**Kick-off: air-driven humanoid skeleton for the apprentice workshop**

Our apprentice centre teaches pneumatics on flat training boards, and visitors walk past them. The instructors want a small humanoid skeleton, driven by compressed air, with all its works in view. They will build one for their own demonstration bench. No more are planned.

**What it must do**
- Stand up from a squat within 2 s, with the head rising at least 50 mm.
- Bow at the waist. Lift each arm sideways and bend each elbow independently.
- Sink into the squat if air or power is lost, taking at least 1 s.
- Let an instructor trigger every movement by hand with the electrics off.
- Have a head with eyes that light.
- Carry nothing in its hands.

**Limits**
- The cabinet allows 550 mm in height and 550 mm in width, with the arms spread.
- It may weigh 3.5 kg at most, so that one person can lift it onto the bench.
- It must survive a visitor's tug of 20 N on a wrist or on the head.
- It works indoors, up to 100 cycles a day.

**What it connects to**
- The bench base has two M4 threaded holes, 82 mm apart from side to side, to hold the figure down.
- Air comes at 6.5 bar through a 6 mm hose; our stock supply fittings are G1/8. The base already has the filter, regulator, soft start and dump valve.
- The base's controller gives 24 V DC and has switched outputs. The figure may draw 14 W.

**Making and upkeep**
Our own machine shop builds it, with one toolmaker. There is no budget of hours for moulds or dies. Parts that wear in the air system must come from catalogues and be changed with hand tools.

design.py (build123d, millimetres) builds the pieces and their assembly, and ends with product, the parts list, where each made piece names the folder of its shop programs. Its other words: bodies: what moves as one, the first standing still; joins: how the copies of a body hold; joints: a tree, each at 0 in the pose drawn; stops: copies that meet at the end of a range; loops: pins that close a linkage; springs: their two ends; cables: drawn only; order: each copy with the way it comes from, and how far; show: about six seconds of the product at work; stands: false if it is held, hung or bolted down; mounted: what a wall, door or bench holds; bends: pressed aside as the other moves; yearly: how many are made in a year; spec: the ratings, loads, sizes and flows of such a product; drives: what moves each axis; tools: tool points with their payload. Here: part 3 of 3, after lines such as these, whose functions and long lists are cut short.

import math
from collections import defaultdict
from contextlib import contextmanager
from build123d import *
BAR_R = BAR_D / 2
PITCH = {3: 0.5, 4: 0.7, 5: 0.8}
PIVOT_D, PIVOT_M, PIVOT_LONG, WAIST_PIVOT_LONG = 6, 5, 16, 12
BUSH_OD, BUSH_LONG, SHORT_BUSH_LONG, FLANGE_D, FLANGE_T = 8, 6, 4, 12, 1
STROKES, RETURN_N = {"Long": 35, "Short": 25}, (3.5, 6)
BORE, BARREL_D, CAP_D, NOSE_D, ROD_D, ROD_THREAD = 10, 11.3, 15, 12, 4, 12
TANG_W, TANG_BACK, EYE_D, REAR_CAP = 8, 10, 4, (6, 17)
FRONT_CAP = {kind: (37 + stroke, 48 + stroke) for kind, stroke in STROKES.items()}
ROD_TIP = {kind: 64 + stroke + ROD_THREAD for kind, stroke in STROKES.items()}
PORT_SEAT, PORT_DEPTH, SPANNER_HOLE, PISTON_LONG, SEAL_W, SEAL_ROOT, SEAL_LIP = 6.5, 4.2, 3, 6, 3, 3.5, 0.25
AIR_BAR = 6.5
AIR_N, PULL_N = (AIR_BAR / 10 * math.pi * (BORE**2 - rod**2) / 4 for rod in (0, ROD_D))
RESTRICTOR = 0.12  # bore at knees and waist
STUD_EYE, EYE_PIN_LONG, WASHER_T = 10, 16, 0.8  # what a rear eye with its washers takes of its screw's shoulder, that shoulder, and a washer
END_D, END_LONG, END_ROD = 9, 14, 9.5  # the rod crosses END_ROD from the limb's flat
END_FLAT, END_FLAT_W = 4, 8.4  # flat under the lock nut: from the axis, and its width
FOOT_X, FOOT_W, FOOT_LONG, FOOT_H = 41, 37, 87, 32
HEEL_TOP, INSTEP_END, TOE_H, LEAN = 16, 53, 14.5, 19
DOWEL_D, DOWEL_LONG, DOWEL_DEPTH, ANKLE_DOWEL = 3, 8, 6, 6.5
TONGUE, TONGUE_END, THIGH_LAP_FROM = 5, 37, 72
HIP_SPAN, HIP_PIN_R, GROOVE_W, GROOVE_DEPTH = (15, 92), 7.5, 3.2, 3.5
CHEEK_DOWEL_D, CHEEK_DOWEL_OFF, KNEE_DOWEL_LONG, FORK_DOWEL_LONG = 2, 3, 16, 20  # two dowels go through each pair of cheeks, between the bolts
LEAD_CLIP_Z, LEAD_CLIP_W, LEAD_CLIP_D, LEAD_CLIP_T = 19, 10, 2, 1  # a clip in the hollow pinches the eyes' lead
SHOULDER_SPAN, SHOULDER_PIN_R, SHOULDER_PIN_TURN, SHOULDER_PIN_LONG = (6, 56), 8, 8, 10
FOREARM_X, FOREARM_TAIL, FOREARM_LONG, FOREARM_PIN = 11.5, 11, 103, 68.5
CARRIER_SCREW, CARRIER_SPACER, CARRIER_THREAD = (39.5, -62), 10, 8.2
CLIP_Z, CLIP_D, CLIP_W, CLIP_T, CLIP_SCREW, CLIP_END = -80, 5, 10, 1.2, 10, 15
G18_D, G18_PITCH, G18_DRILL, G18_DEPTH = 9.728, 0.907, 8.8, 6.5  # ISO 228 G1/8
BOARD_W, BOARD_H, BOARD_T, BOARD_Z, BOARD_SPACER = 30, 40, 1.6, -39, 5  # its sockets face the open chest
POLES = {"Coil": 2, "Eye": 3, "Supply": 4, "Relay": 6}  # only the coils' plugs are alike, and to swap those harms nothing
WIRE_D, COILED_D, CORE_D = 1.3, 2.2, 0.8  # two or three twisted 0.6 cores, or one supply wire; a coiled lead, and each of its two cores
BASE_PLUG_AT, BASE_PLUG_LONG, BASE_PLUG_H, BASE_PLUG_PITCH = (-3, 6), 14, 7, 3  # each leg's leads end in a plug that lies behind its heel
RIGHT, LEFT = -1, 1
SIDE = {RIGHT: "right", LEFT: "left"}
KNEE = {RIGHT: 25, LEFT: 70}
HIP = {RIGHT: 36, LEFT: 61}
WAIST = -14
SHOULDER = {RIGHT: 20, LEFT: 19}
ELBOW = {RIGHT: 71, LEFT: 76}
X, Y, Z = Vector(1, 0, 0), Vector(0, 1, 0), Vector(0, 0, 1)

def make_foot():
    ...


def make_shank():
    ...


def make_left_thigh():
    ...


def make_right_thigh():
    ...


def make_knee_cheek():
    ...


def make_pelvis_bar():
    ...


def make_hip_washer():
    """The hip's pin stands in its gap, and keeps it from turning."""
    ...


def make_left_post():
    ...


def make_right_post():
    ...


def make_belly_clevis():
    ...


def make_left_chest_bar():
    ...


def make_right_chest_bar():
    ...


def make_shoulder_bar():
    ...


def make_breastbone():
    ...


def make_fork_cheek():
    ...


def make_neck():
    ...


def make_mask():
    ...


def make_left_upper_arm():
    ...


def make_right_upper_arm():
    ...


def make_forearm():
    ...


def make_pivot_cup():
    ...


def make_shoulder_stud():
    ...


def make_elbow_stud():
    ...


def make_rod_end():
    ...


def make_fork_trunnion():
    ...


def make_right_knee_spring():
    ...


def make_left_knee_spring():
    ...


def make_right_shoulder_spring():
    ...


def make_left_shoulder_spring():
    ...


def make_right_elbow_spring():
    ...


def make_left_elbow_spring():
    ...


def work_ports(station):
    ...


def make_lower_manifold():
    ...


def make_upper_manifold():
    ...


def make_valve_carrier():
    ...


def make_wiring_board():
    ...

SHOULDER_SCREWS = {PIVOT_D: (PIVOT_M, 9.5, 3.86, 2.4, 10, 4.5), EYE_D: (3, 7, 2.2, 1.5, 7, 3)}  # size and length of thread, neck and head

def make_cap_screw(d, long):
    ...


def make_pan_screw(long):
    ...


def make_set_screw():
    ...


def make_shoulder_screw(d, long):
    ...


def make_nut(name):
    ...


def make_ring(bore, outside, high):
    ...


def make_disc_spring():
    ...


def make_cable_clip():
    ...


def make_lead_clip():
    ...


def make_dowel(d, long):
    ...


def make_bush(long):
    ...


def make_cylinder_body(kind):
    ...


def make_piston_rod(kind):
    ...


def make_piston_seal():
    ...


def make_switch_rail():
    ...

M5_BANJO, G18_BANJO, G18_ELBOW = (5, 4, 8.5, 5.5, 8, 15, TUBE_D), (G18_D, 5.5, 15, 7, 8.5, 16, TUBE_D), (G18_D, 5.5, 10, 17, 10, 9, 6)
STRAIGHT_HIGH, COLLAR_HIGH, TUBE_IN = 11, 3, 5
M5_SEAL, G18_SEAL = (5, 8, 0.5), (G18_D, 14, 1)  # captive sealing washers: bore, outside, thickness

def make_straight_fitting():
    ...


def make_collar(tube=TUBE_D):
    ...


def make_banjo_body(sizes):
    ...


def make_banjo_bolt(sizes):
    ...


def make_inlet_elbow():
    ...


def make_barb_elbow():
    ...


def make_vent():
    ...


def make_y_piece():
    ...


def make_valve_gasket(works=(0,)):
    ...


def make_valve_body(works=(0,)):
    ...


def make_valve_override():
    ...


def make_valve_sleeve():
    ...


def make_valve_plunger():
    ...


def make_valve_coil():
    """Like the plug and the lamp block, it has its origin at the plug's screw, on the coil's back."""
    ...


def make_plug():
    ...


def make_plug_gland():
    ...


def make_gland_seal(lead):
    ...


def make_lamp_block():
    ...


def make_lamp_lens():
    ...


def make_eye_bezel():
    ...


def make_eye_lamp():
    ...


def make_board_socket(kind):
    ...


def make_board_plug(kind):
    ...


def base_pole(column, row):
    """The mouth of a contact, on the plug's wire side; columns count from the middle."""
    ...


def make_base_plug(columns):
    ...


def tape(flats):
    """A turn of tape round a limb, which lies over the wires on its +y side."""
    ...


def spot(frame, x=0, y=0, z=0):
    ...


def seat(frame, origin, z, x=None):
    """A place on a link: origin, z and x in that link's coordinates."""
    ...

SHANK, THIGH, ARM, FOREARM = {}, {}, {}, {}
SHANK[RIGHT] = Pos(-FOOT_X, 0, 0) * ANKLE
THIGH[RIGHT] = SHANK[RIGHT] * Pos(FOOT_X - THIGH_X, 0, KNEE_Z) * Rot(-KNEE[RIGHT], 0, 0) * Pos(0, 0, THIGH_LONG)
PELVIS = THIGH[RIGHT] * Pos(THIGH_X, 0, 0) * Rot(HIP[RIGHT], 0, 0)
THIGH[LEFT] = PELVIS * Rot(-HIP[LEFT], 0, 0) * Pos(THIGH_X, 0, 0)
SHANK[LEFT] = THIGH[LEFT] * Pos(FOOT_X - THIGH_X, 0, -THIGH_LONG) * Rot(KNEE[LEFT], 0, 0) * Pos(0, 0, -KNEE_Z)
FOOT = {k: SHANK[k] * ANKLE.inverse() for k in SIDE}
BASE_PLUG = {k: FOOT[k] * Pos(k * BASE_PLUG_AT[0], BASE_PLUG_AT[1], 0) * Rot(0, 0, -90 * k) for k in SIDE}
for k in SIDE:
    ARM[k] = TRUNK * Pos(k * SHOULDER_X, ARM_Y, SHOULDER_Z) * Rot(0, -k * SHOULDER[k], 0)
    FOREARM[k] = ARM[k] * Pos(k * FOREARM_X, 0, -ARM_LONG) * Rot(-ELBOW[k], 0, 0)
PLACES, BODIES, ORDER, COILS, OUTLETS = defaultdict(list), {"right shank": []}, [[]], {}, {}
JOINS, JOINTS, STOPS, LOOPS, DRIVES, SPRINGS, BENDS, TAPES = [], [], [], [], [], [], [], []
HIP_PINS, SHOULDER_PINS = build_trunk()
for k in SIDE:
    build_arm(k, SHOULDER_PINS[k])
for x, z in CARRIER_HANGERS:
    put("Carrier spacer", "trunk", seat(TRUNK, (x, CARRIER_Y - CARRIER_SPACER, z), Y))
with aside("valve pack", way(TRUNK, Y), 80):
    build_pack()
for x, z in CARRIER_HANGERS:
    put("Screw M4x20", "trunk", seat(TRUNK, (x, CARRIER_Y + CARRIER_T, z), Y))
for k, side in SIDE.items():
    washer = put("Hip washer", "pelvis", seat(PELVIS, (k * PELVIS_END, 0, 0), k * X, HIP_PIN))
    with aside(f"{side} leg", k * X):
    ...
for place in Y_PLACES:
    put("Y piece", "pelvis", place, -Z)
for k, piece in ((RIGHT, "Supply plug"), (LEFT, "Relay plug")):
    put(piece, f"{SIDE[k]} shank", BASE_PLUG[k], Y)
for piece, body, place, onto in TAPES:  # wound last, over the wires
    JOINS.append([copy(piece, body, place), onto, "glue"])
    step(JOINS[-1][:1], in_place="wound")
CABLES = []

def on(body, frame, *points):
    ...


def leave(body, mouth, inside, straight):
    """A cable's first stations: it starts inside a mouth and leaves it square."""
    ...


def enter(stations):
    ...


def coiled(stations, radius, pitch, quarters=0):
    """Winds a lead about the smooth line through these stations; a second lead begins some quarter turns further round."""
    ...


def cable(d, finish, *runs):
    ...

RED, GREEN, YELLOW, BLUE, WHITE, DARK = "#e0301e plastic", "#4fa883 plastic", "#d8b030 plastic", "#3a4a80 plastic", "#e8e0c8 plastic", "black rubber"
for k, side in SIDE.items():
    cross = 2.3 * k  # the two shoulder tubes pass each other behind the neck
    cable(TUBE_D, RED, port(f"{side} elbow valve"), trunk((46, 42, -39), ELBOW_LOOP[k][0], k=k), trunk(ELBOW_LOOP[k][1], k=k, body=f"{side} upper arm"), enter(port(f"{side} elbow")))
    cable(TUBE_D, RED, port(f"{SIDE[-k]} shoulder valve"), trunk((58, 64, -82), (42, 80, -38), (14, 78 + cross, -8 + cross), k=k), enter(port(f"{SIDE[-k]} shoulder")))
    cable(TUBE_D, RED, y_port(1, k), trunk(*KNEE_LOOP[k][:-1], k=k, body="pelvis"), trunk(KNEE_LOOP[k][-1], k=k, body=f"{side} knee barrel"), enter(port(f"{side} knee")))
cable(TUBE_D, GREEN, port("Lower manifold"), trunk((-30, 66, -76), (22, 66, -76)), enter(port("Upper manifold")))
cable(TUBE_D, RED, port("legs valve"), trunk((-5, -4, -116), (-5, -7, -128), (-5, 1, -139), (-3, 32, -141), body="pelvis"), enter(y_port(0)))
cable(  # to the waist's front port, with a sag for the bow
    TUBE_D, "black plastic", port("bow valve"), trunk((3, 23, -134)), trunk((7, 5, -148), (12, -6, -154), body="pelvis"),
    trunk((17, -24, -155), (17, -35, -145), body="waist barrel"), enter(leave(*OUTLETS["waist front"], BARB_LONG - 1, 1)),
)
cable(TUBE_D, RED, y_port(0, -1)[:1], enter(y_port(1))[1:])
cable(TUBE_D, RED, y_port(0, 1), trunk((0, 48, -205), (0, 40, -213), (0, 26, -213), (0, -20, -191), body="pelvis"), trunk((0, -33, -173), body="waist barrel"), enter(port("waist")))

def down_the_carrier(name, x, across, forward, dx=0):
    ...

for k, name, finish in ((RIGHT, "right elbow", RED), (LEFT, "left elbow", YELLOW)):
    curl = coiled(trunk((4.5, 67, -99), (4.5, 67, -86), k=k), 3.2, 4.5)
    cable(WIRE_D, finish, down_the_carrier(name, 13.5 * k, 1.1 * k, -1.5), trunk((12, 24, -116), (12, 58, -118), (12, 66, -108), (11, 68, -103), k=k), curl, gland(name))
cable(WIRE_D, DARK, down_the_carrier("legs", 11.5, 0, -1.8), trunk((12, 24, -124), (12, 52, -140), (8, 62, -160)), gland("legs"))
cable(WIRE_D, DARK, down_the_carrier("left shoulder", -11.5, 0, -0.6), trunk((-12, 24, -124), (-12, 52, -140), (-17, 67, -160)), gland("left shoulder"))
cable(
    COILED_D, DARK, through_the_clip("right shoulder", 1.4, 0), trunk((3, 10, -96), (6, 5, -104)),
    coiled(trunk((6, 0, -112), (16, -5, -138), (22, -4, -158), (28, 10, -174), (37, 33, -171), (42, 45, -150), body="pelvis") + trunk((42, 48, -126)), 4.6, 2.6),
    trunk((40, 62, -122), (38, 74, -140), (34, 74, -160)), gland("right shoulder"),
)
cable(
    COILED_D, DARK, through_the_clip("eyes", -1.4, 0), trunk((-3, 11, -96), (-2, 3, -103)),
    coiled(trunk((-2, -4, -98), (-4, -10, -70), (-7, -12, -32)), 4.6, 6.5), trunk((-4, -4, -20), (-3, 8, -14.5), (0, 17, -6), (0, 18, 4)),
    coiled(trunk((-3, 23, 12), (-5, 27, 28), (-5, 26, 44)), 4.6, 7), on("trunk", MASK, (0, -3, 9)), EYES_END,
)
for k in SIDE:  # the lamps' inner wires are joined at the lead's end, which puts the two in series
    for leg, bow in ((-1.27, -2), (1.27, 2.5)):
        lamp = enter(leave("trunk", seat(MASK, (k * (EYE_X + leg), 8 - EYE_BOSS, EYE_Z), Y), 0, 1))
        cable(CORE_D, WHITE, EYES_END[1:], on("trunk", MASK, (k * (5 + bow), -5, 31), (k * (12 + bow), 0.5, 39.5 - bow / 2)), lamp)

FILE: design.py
for k, socket, finishes in ((RIGHT, "supply", (RED, YELLOW)), (LEFT, "relays", (DARK, BLUE))):
    thigh, shank, lie = f"{SIDE[k]} thigh", f"{SIDE[k]} shank", BAR_R + 0.9
    for row, (dx, finish) in enumerate(zip((-WIRE_D / 2, WIRE_D / 2), finishes)):
        # Both leads of a leg share its slack: 30 mm in a sag behind the hip, and at the knee a coil on the left and a loop of 30 mm on the right.
        if k == LEFT:
            knee = coiled(on(thigh, THIGH[k], (-15, 6, -62), (-19, 25, -54), (-23, 33, -64), (-18, 20, -74)), 3.2, 6, row)
        else:
            knee = on(thigh, THIGH[k], (13, 4, -70 + dx), (13, 18, -67 + dx), (13, 32 + dx, -76)) + on(shank, SHANK[k], (1, 31 + dx, 93), (1, 23, 82 - dx))
        cable(
            WIRE_D, finish, down_the_carrier(socket, 11 * k + dx, *((1.1 * k, 1.5) if row else (0, 1.2 + 0.6 * k)), 2 * dx),
            on("pelvis", PELVIS, (12 * k, 7 + dx, 24), (14 * k, 13 + dx, 4), (21 * k, 22 + dx, -10), (33 * k, 22 + dx, -4)),
            on(thigh, THIGH[k], (-9 * k, 6, 19 + dx), (dx - k, -2, 19.5), (dx, -8, 18), (dx, -lie, 14), (dx, -lie, 8), (dx, -lie, -61), (dx, -lie, -68), (-9 * k, -8, -73 + dx)) + knee,
            on(shank, SHANK[k], *((k * (dx - inward), y, z) for inward, y, z in ((4, 16, 86), (0, lie, 71), (0, lie, 63), (0, lie, 8), (0, lie, 4.5), (3, lie + 3.5, 1.4))[k == RIGHT:])),
            on(shank, FOOT[k], *((k * (dx - inward), y, z) for inward, y, z in ((9, -HEEL_TOP, FOOT_H + 1.3), (11, -3, FOOT_H + 1.3), (12, 3.5, FOOT_H - 4), (13, BASE_PLUG_AT[1], 13)))),
            enter(leave(shank, seat(BASE_PLUG[k], base_pole(0, row), -Y), 4, 2)),
        )

if __name__ == "__main__":
    def all_of(name, part):
        return [place * part for place in PLACES[name]]

    collar = make_collar()
    assembly = Compound(children=[
        *all_of("Foot", make_foot()),  # Foot
        *all_of("Shank", make_shank()),  # Shank
        *all_of("Right thigh", make_right_thigh()),  # Right thigh
        *all_of("Left thigh", make_left_thigh()),  # Left thigh
        *all_of("Knee cheek", make_knee_cheek()),  # Knee cheek
        *all_of("Pelvis bar", make_pelvis_bar()),  # Pelvis bar
        *all_of("Hip washer", make_hip_washer()),  # Hip washer
        *all_of("Right post", make_right_post()),  # Right post
        *all_of("Left post", make_left_post()),  # Left post
        *all_of("Belly clevis", make_belly_clevis()),  # Belly clevis
        *all_of("Right chest bar", make_right_chest_bar()),  # Right chest bar
        *all_of("Left chest bar", make_left_chest_bar()),  # Left chest bar
        *all_of("Shoulder bar", make_shoulder_bar()),  # Shoulder bar
        *all_of("Breastbone", make_breastbone()),  # Breastbone
        *all_of("Fork cheek", make_fork_cheek()),  # Fork cheek
        *all_of("Neck", make_neck()),  # Neck
        *all_of("Mask", make_mask()),  # Mask
        *all_of("Right upper arm", make_right_upper_arm()),  # Right upper arm
        *all_of("Left upper arm", make_left_upper_arm()),  # Left upper arm
        *all_of("Forearm", make_forearm()),  # Forearm
        *all_of("Pivot cup", make_pivot_cup()),  # Pivot cup
        *all_of("Shoulder stud", make_shoulder_stud()),  # Shoulder stud
        *all_of("Elbow stud", make_elbow_stud()),  # Elbow stud
        *all_of("Rod end", make_rod_end()),  # Rod end
        *all_of("Fork trunnion", make_fork_trunnion()),  # Fork trunnion
        *all_of("Right knee spring", make_right_knee_spring()),  # Right knee spring
        *all_of("Left knee spring", make_left_knee_spring()),  # Left knee spring
        *all_of("Right shoulder spring", make_right_shoulder_spring()),  # Right shoulder spring
        *all_of("Left shoulder spring", make_left_shoulder_spring()),  # Left shoulder spring
        *all_of("Right elbow spring", make_right_elbow_spring()),  # Right elbow spring
        *all_of("Left elbow spring", make_left_elbow_spring()),  # Left elbow spring
        *all_of("Valve carrier", make_valve_carrier()),  # Valve carrier
        *all_of("Lower manifold", make_lower_manifold()),  # Lower manifold
        *all_of("Upper manifold", make_upper_manifold()),  # Upper manifold
        *all_of("Wiring board", make_wiring_board()),  # Wiring board
        *all_of("Long cylinder", make_cylinder_body("Long")),  # Long cylinder
        *all_of("Long piston rod", make_piston_rod("Long")),  # Long piston rod
        *all_of("Long piston seal", make_piston_seal()),  # Long piston seal
        *all_of("Short cylinder", make_cylinder_body("Short")),  # Short cylinder
        *all_of("Short piston rod", make_piston_rod("Short")),  # Short piston rod
        *all_of("Short piston seal", make_piston_seal()),  # Short piston seal
        *all_of("Switch rail", make_switch_rail()),  # Switch rail
        *all_of("Barb elbow", make_barb_elbow()),  # Barb elbow
        *all_of("Barb seal", make_ring(*M5_SEAL)),  # Barb seal
        *all_of("Check fitting", make_straight_fitting()),  # Check fitting
        *all_of("Check collar", collar),  # Check collar
        *all_of("Check seal", make_ring(*M5_SEAL)),  # Check seal
        *all_of("Throttle fitting", make_straight_fitting()),  # Throttle fitting
        *all_of("Throttle collar", collar),  # Throttle collar
        *all_of("Throttle seal", make_ring(*M5_SEAL)),  # Throttle seal
        *all_of("Banjo body", make_banjo_body(M5_BANJO)),  # Banjo body
        *all_of("Banjo bolt", make_banjo_bolt(M5_BANJO)),  # Banjo bolt
        *all_of("Banjo collar", collar),  # Banjo collar
        *all_of("Outlet body", make_banjo_body(M5_BANJO)),  # Outlet body
        *all_of("Outlet bolt", make_banjo_bolt(M5_BANJO)),  # Outlet bolt
        *all_of("Outlet collar", collar),  # Outlet collar
        *all_of("Outlet seal", make_ring(*M5_SEAL)),  # Outlet seal
        *all_of("Leg outlet body", make_banjo_body(M5_BANJO)),  # Leg outlet body
        *all_of("Leg outlet bolt", make_banjo_bolt(M5_BANJO)),  # Leg outlet bolt
        *all_of("Leg outlet collar", collar),  # Leg outlet collar
        *all_of("Leg outlet seal", make_ring(*M5_SEAL)),  # Leg outlet seal
        *all_of("Link banjo body", make_banjo_body(G18_BANJO)),  # Link banjo body
        *all_of("Link banjo bolt", make_banjo_bolt(G18_BANJO)),  # Link banjo bolt
        *all_of("Link banjo collar", collar),  # Link banjo collar
        *all_of("Inlet elbow", make_inlet_elbow()),  # Inlet elbow
        *all_of("Inlet collar", make_collar(G18_ELBOW[6])),  # Inlet collar
        *all_of("Banjo seal", make_ring(*M5_SEAL)),  # Banjo seal
        *all_of("Link banjo seal", make_ring(*G18_SEAL)),  # Link banjo seal
        *all_of("Inlet seal", make_ring(*G18_SEAL)),  # Inlet seal
        *all_of("Vent", make_vent()),  # Vent
        *all_of("Y piece", make_y_piece()),  # Y piece
        *all_of("Valve body", make_valve_body()),  # Valve body
        *all_of("Valve gasket", make_valve_gasket()),  # Valve gasket
        *all_of("Valve override", make_valve_override()),  # Valve override
        *all_of("Valve sleeve", make_valve_sleeve()),  # Valve sleeve
        *all_of("Valve plunger", make_valve_plunger()),  # Valve plunger
        *all_of("Valve coil", make_valve_coil()),  # Valve coil
        *all_of("Leg valve body", make_valve_body(work_ports(0))),  # Leg valve body
        *all_of("Leg valve gasket", make_valve_gasket(work_ports(0))),  # Leg valve gasket
        *all_of("Leg valve override", make_valve_override()),  # Leg valve override
        *all_of("Leg valve sleeve", make_valve_sleeve()),  # Leg valve sleeve
        *all_of("Leg valve plunger", make_valve_plunger()),  # Leg valve plunger
        *all_of("Leg valve coil", make_valve_coil()),  # Leg valve coil
        *all_of("Plug", make_plug()),  # Plug
        *all_of("Plug gland", make_plug_gland()),  # Plug gland
        *all_of("Gland seal", make_gland_seal(WIRE_D)),  # Gland seal
        *all_of("Wide gland seal", make_gland_seal(COILED_D)),  # Wide gland seal
        *all_of("Lamp block", make_lamp_block()),  # Lamp block
        *all_of("Lamp lens", make_lamp_lens()),  # Lamp lens
        *all_of("Eye bezel", make_eye_bezel()),  # Eye bezel
        *all_of("Eye lamp", make_eye_lamp()),  # Eye lamp
        *all_of("Coil socket", make_board_socket("Coil")),  # Coil socket
        *all_of("Coil lead plug", make_board_plug("Coil")),  # Coil lead plug
        *all_of("Eye socket", make_board_socket("Eye")),  # Eye socket
        *all_of("Eye lead plug", make_board_plug("Eye")),  # Eye lead plug
        *all_of("Supply socket", make_board_socket("Supply")),  # Supply socket
        *all_of("Supply lead plug", make_board_plug("Supply")),  # Supply lead plug
        *all_of("Relay socket", make_board_socket("Relay")),  # Relay socket
        *all_of("Relay lead plug", make_board_plug("Relay")),  # Relay lead plug
        *all_of("Supply plug", make_base_plug(1)),  # Supply plug
        *all_of("Relay plug", make_base_plug(3)),  # Relay plug
        *all_of("Tape band", tape(0)),  # Tape band
        *all_of("Hip tape", tape(TONGUE)),  # Hip tape
        *all_of("Bush", make_bush(BUSH_LONG)),  # Bush
        *all_of("Short bush", make_bush(SHORT_BUSH_LONG)),  # Short bush
        *all_of("Pivot screw", make_shoulder_screw(PIVOT_D, PIVOT_LONG)),  # Pivot screw
        *all_of("Waist screw", make_shoulder_screw(PIVOT_D, WAIST_PIVOT_LONG)),  # Waist screw

        *all_of("Stud screw", make_shoulder_screw(EYE_D, EYE_PIN_LONG)),  # Stud screw
        *all_of("Eye pin", make_shoulder_screw(EYE_D, EYE_PIN_LONG)),  # Eye pin
        *all_of("Eye washer", make_ring(4.3, 9, WASHER_T)),  # Eye washer
        *all_of("Large washer", make_ring(3.2, 9, WASHER_T)),  # Large washer
        *all_of("Carrier spacer", make_ring(4.3, 8, CARRIER_SPACER)),  # Carrier spacer
        *all_of("Board spacer", make_ring(3.2, 6, BOARD_SPACER)),  # Board spacer
        *all_of("Disc spring", make_disc_spring()),  # Disc spring
        *all_of("Cable clip", make_cable_clip()),  # Cable clip
        *all_of("Lead clip", make_lead_clip()),  # Lead clip
        *all_of("Dowel", make_dowel(DOWEL_D, DOWEL_LONG)),  # Dowel
        *all_of("Stop pin", make_dowel(DOWEL_D, SHOULDER_PIN_LONG)),  # Stop pin
        *all_of("Knee dowel", make_dowel(CHEEK_DOWEL_D, KNEE_DOWEL_LONG)),  # Knee dowel
        *all_of("Fork dowel", make_dowel(CHEEK_DOWEL_D, FORK_DOWEL_LONG)),  # Fork dowel
        *all_of("Rod nut", make_nut("ISO4035 M4")),  # Rod nut
        *all_of("Nut M3", make_nut("ISO4032 M3")),  # Nut M3
        *all_of("Lock nut M3", make_nut("ISO10511 M3")),  # Lock nut M3
        *all_of("Set screw", make_set_screw()),  # Set screw
        *all_of("Valve screw", make_pan_screw(20)),  # Valve screw
        *all_of("Plug screw", make_pan_screw(25)),  # Plug screw
        *all_of("Screw M3x6", make_cap_screw(3, 6)),  # Screw M3x6
        *all_of("Screw M3x10", make_cap_screw(3, 10)),  # Screw M3x10
        *all_of("Screw M3x20", make_cap_screw(3, 20)),  # Screw M3x20
        *all_of("Screw M3x25", make_cap_screw(3, 25)),  # Screw M3x25
        *all_of("Screw M4x8", make_cap_screw(4, 8)),  # Screw M4x8
        *all_of("Screw M4x16", make_cap_screw(4, 16)),  # Screw M4x16
        *all_of("Screw M4x20", make_cap_screw(4, 20)),  # Screw M4x20
        *all_of("Screw M4x25", make_cap_screw(4, 25)),  # Screw M4x25
        *all_of("Screw M5x16", make_cap_screw(5, 16)),  # Screw M5x16
    ])


# ---------------------------------------------------------------- the product
def made(name, material="aluminium 6061-T6", finish="aluminium", **words):
    return {name: {"folder": name.lower().replace(" ", "_"), "material": material, "finish": finish, **words}}


def bought(what, parts, threads=None):
    """A unit as sold: its parts' material, finish and grams."""
    return {name: {"bought": what, "material": material, "finish": finish, "grams": grams, **({"threads": threads[name]} if name in (threads or {}) else {})} for name, (material, finish, grams) in parts.items()}


def thread(male, d, start, end, pitch=None):
    return {"male": male, "d": d, "pitch": pitch or PITCH[d], "from": list(start), "to": list(end)}


def air_cylinder(kind, action, body_grams, rod_grams, **more):
    body, rod, tip = f"{kind} cylinder", f"{kind} piston rod", ROD_TIP[kind]
    parts = {body: ("stainless steel 304 and aluminium", "stainless steel", body_grams), rod: ("stainless steel", "chrome", rod_grams), f"{kind} piston seal": ("rubber NBR", "black rubber", 0.1), **more}
    threads = {
        body: [thread(False, 5, (0, PORT_SEAT, sum(cap) / 2), (0, PORT_SEAT - PORT_DEPTH, sum(cap) / 2)) for cap in (REAR_CAP, FRONT_CAP[kind])],
        rod: [thread(True, ROD_D, (0, 0, tip), (0, 0, tip - ROD_THREAD))],
    }
    return bought(f"round air cylinder {BORE} x {STROKES[kind]}, ISO 6432, {action}, sealed rod, elastic end cushions, {AIR_N:.0f} N at {AIR_BAR} bar", parts, threads)


def solenoid_valve(kind, ways):
    return bought(f"pneumatic solenoid valve {ways}, direct acting, 24 V DC 2.5 W, with override", {
        f"{kind} body": ("pa6", "#6b676c plastic", 11), f"{kind} gasket": ("rubber NBR", "black rubber", 0.4), f"{kind} override": ("pom", "#c0281e plastic", 0.4),
        f"{kind} sleeve": ("brass", "nickel", 12), f"{kind} plunger": ("stainless steel 430", "steel", 6), f"{kind} coil": ("copper and pbt", BLACK, 42),
    }, {f"{kind} coil": [thread(False, 3, (0, 0, 0), (0, -6, 0))]})


def outlet_banjo(kind, what):
    return bought(what, {f"{kind} body": ("pbt", BLACK, 0.7), f"{kind} bolt": ("brass", "nickel", 2), f"{kind} seal": SEAL, f"{kind} collar": ("pom", BLACK, 0.1)}, stud(f"{kind} bolt", 5, 4))


def stud(name, d, long, pitch=None):
    return {name: [thread(True, d, (0, 0, 0), (0, 0, -long), pitch)]}


def shoulder_screw(name, d, long, grams):
    m, length, _, neck = SHOULDER_SCREWS[d][:4]
    what = f"shoulder screw {d} x {long}, M{m}, {'ISO 7379, ' * (d == PIVOT_D)}12.9"
    return bought(what, {name: ("alloy steel 12.9", "blackened steel", grams)}, {name: [thread(True, m, (0, 0, -neck), (0, 0, -length))]})


BLACK, BRASS = "black plastic", ("brass", "brass")
SEAL = ("pa6", BLACK, 0.05)
PIECES = {}
for entry in (
    made("Foot", "mild steel S235", "#3d352e blackened steel"),
    *map(made, ("Shank", "Right thigh", "Left thigh", "Pelvis bar", "Right post", "Left post", "Belly clevis", "Right chest bar", "Left chest bar", "Shoulder bar", "Breastbone", "Neck")),
    *map(made, ("Right upper arm", "Left upper arm", "Forearm", "Lower manifold", "Upper manifold")),
    *(made(name, "aluminium 7075-T6") for name in ("Shoulder stud", "Elbow stud")),
    made("Pivot cup", "alloy steel 42CrMo4", "steel"),
    made("Hip washer", "phenolic laminate", "#2e2824 plastic"),
    made("Mask", finish="#8f8a80 aluminium"),
    *(made(name, "aluminium 5052-H32") for name in ("Knee cheek", "Fork cheek")),
    *(made(name, "phosphor bronze", "#80624a bronze", threads=[thread(False, ROD_D, (END_FLAT, 0, z), (-END_D / 2, 0, z))]) for name, z in (("Rod end", END_ROD), ("Fork trunnion", 0))),
    made("Valve carrier", "aluminium 5052-H32", "#242226 anodised aluminium"),
    made("Wiring board", "FR4", BLACK),
    *(made(name, "spring steel", "steel", flexible=True) for name in COILS),
    air_cylinder("Long", f"single acting, return spring {RETURN_N[0]} to {RETURN_N[1]} N", 36, 11.5),
    air_cylinder("Short", "double acting, with switch rail", 34.2, 10.5, **{"Switch rail": ("stainless steel", "stainless steel", 3)}),
    bought("miniature barb elbow M5, 4 x 2.5 mm tube, adjustable, 10 bar", {"Barb elbow": ("brass", "nickel", 2.5), "Barb seal": SEAL}, stud("Barb elbow", 5, 4)),
    bought("miniature brass tube connector, M5 to 4 mm, hexagon 8, with a check valve, free toward the thread, 10 bar", {"Check fitting": (*BRASS, 4), "Check seal": SEAL, "Check collar": ("pom", BLACK, 0.1)}, stud("Check fitting", 5, 4)),
    bought(f"miniature brass tube connector, M5 to 4 mm, hexagon 8, with a {RESTRICTOR} mm restrictor, 10 bar", {"Throttle fitting": (*BRASS, 4), "Throttle seal": SEAL, "Throttle collar": ("pom", BLACK, 0.1)}, stud("Throttle fitting", 5, 4)),
    bought("one-way flow control banjo M5, 4 mm tube, meter-in, free exhaust, low-flow needle, 10 bar", {"Banjo body": (*BRASS, 4), "Banjo bolt": ("steel", "blackened steel", 2), "Banjo seal": SEAL, "Banjo collar": ("pom", BLACK, 0.1)}, stud("Banjo bolt", 5, 4)),
    outlet_banjo("Outlet", "one-way flow control banjo M5, 4 mm tube, for a valve's port, meter-out, free supply, low-flow needle, 10 bar"),
    outlet_banjo("Leg outlet", "push-in banjo fitting M5, 4 mm tube, 10 bar"),
    bought("push-in banjo fitting G1/8, 4 mm tube, 10 bar", {"Link banjo body": ("pbt", BLACK, 2.5), "Link banjo bolt": ("brass", BLACK, 9), "Link banjo seal": SEAL, "Link banjo collar": (*BRASS, 0.5)}, stud("Link banjo bolt", G18_D, 5.5, G18_PITCH)),
    bought("rotary push-in elbow G1/8, 6 mm tube, on a ball race, 10 bar", {"Inlet elbow": (*BRASS, 16), "Inlet seal": SEAL, "Inlet collar": ("pom", BLACK, 0.2)}, stud("Inlet elbow", G18_D, 5.5, G18_PITCH)),
    bought("breather vent M5 with filter", {"Vent": ("brass", "nickel", 1.5)}, stud("Vent", 5, 4)),
    bought("push-in Y connector, 4 mm tube, 10 bar", {"Y piece": ("pbt", BLACK, 3)}),
    solenoid_valve("Valve", "3/2, closed at rest"),
    solenoid_valve("Leg valve", "4/2, spring return"),
    bought("valve plug, industrial form B, 2 poles and earth, 250 V 10 A, with reducing seals for thin leads", {
        "Plug": ("pa6", BLACK, 9), "Plug gland": ("pa6", "#e4ddc8 plastic", 1), **dict.fromkeys(("Gland seal", "Wide gland seal"), ("rubber NBR", "black rubber", 0.1)),
    }),
    *(bought(f"connector JST PH, {poles} poles, black: upright socket and keyed crimp plug, 2 A", dict.fromkeys((f"{kind} socket", f"{kind} lead plug"), ("pa66 and tinned brass", BLACK, 0.05 * poles))) for kind, poles in POLES.items()),
    bought("indicator block for form B plugs, 24 V 10 mA", {"Lamp block": ("pa6", BLACK, 6), "Lamp lens": ("pc", "#c0281e plastic", 0.1)}),
    bought("panel LED 5 mm in a barbed push-in bezel, amber, 2 V 15 mA", {"Eye bezel": ("pa6", BLACK, 0.2), "Eye lamp": ("epoxy", "#4a2410 plastic", 0.3)}),
    *(bought(f"crimp plug, {poles} poles in two rows, 3 mm pitch, keyed and latched, 5 A", {name: ("pa6", BLACK, grams)}) for name, poles, grams in (("Supply plug", 2, 0.4), ("Relay plug", 6, 1.1))),
    *({name: {"bought": f"adhesive insulating tape 5 mm, {turn}", "material": "PVC", "finish": BLACK, "grams": 0.1, "flexible": True}} for name, turn in (("Tape band", "round a limb"), ("Hip tape", "round a tongue"))),
    *(bought(f"flanged plain bush {PIVOT_D} x {BUSH_OD} x {long}, flange {FLANGE_D}, plastic, bore E10 once pressed in", {name: ("filled pa6 with solid lubricant", "dark grey plastic", grams)}) for name, long, grams in (("Bush", BUSH_LONG, 0.28), ("Short bush", SHORT_BUSH_LONG, 0.22))),
    shoulder_screw("Pivot screw", PIVOT_D, PIVOT_LONG, 7.3),
    shoulder_screw("Waist screw", PIVOT_D, WAIST_PIVOT_LONG, 6.4),
    shoulder_screw("Stud screw", EYE_D, EYE_PIN_LONG, 2.7),
    shoulder_screw("Eye pin", EYE_D, EYE_PIN_LONG, 2.7),
    bought("ptfe washer M4, 4.3 x 9 x 0.8", {"Eye washer": ("PTFE", "white plastic", 0.1)}),
    bought("large washer M3, 3.2 x 9 x 0.8, ISO 7093", {"Large washer": ("steel", "blackened steel", 0.35)}),
    bought("conical spring washer DIN 6796 M5, 5.3 x 11 x 1.2", {"Disc spring": ("spring steel", "blackened steel", 0.7)}),
    bought(f"nylon P-clip {CLIP_D} mm, {CLIP_W} wide, M4, black", {"Cable clip": ("pa6", BLACK, 0.6)}),
    bought(f"self-adhesive cable clip {LEAD_CLIP_D} mm, nylon, black", {"Lead clip": ("pa6", BLACK, 0.2)}),
    bought("aluminium round spacer M4 x 10, plain, outside 8", {"Carrier spacer": ("aluminium", "aluminium", 1.2)}),
    bought("round spacer M3 x 5, bore 3.2, outside 6, nylon", {"Board spacer": ("pa6", BLACK, 0.15)}),
    bought(f"hardened dowel pin {DOWEL_D} m6 x {SHOULDER_PIN_LONG}, steel, ISO 8734", {"Stop pin": ("hardened steel", "steel", 0.55)}),
    {"Dowel": {"bought": f"ISO2338 {DOWEL_D}x{DOWEL_LONG}"}, "Rod nut": {"bought": "ISO4035 M4"}, "Set screw": {"bought": "ISO4026 M3x4", "finish": "blackened steel"}},
    {name: {"bought": f"ISO2338 {CHEEK_DOWEL_D}x{long}"} for name, long in (("Knee dowel", KNEE_DOWEL_LONG), ("Fork dowel", FORK_DOWEL_LONG))},
    {"Nut M3": {"bought": "ISO4032 M3", "finish": "blackened steel"}, "Lock nut M3": {"bought": "ISO10511 M3", "finish": "blackened steel"}},
    {"Valve screw": {"bought": "ISO7045 M3x20"}, "Plug screw": {"bought": "ISO7045 M3x25"}},
    {name: {"bought": f"ISO4762 {name.split()[1]}", "finish": "blackened steel"} for name in PLACES if name.startswith("Screw M")},
):
    PIECES.update(entry)


def from_the_foot(joints, reached):
    """The joints in the order of the tree."""
    ready = [j for j in joints if j["on"] in reached]
    return ready and ready + from_the_foot([j for j in joints if j not in ready], {j["moves"] for j in ready})


def mouth(name):
    return list(spot(OUTLETS[name][1], z=1 - TUBE_IN))


def gesture(seconds, knees, waist, shoulders, elbows):
    move = {"waist": waist - WAIST}
    for (k, side), shoulder, elbow in zip(SIDE.items(), shoulders, elbows):
        move |= {f"{side} hip": HIP_SPAN[0] - HIP[k], f"{side} knee": knees - KNEE[k], f"{side} shoulder": shoulder - SHOULDER[k], f"{side} elbow": elbow - ELBOW[k]}
    return {"move": move, "seconds": seconds}


product = {
    "name": "Pneumatic humanoid skeleton",
    "yearly": 1,
    "pieces": PIECES,
    "bodies": BODIES,
    "joins": JOINS,  # screws and plain nuts are set with medium threadlocker, except at the hips and on the valves
    "joints": from_the_foot(JOINTS, {"right shank"}),
    "stops": STOPS,
    "loops": LOOPS,
    # Rated is the mean torque over the stroke and peak the greatest: the waist's when it pulls, a limb's when it pushes; spring and weight bring a limb back.
    # With the hips on their stops, the deepest squat loads each knee's rod with 25 N, where air less spring gives 47; the trunk draws on the waist's with 14 N of 43.
    # Standing, weight holds a knee straight with 1.5 N at most, against 6 N of spring and 22 of air shut in. So the load on the piston is nearly even,
    # and the restrictor meters the whole squat: it starts 1.1 s after the valve, takes 1.4 s, and lands on the end cushions at 30 mm/s.
    # An arm's cylinder fills through the needle on its own port (out in 0.8 s) and empties through the one at its valve (back on its buffer in 1.1 s).
    "drives": DRIVES,
    "tools": [{"on": f"Forearm-{n}", "at": list(spot(FOREARM[k], z=-FOREARM_LONG)), "payload_kg": 0} for n, k in enumerate(SIDE, 1)],  # no hands
    "springs": SPRINGS,
    "bends": BENDS,
    # Air: 6.5 bar from the base's filter, regulator, soft-start dump valve and air fuse, which shuts if the hose lets go. That 6 mm hose is the base's, and is left off:
    #   it hangs behind the left arm in a free bow of 500 mm, and the inlet elbow turns with it as the trunk pitches. The green tube leads on to the upper manifold.
    #   Each shoulder and elbow cylinder has its own 3/2 valve and red tube. The legs' 4/2 valve, switched on, feeds both knees and the waist through the Y pieces;
    #   at rest it vents these three and feeds the waist's front port by the black tube, so that the trunk bows before the knees fold.
    # 24 V, 2 A from the controller's supply, by the supply plug and two wires up the right leg to the board's resettable 1.1 A fuse.
    #   Five coils of 0.1 A: each has a two-core lead from its socket on the board, a diode across it, and one of the controller's
    #   relays in its return, reached by two three-core leads down the left leg and the relay plug. The two eye lamps lie in series behind a resistor, 13 mA.
    # The stop button is the controller's: it cuts the 24 V and opens the dump valve, so that all cylinders vent and the figure sinks into its squat. There are no sensors.
    "cables": CABLES,  # the cores of a lead are drawn as one
    "order": ORDER[0],
    "stands": False,
    "mounted": ["Foot-1"],
    "show": [
        gesture(0.8, 72, WAIST, (21, 21), (72, 72)),
        gesture(1.3, 24, -15, (56, 56), (27, 27)),
        gesture(1.2, 24, -15, (56, 21), (72, 27)),
        gesture(1.2, 24, -15, (21, 56), (27, 72)),
        gesture(1.1, 24, 3, (21, 21), (72, 72)),
        gesture(1.4, 72, 17, (21, 21), (72, 72)),
    ],
    "spec": {
        "grams": 2700,
        "size": [None, None, 460],
        "volts": 24,
        "watts": 14,
        "mates": [["Lower manifold-1", "G1/8"]],
        "flows": [{"of": "air", "bar": AIR_BAR, "in": mouth("inlet"), "out": mouth("Lower manifold"), "bore": 2}],  # the supply, with all valves at rest
        "loads": [{"in": f"{row} manifold-1", "bar": AIR_BAR} for row in ("Lower", "Upper")],
    },
}
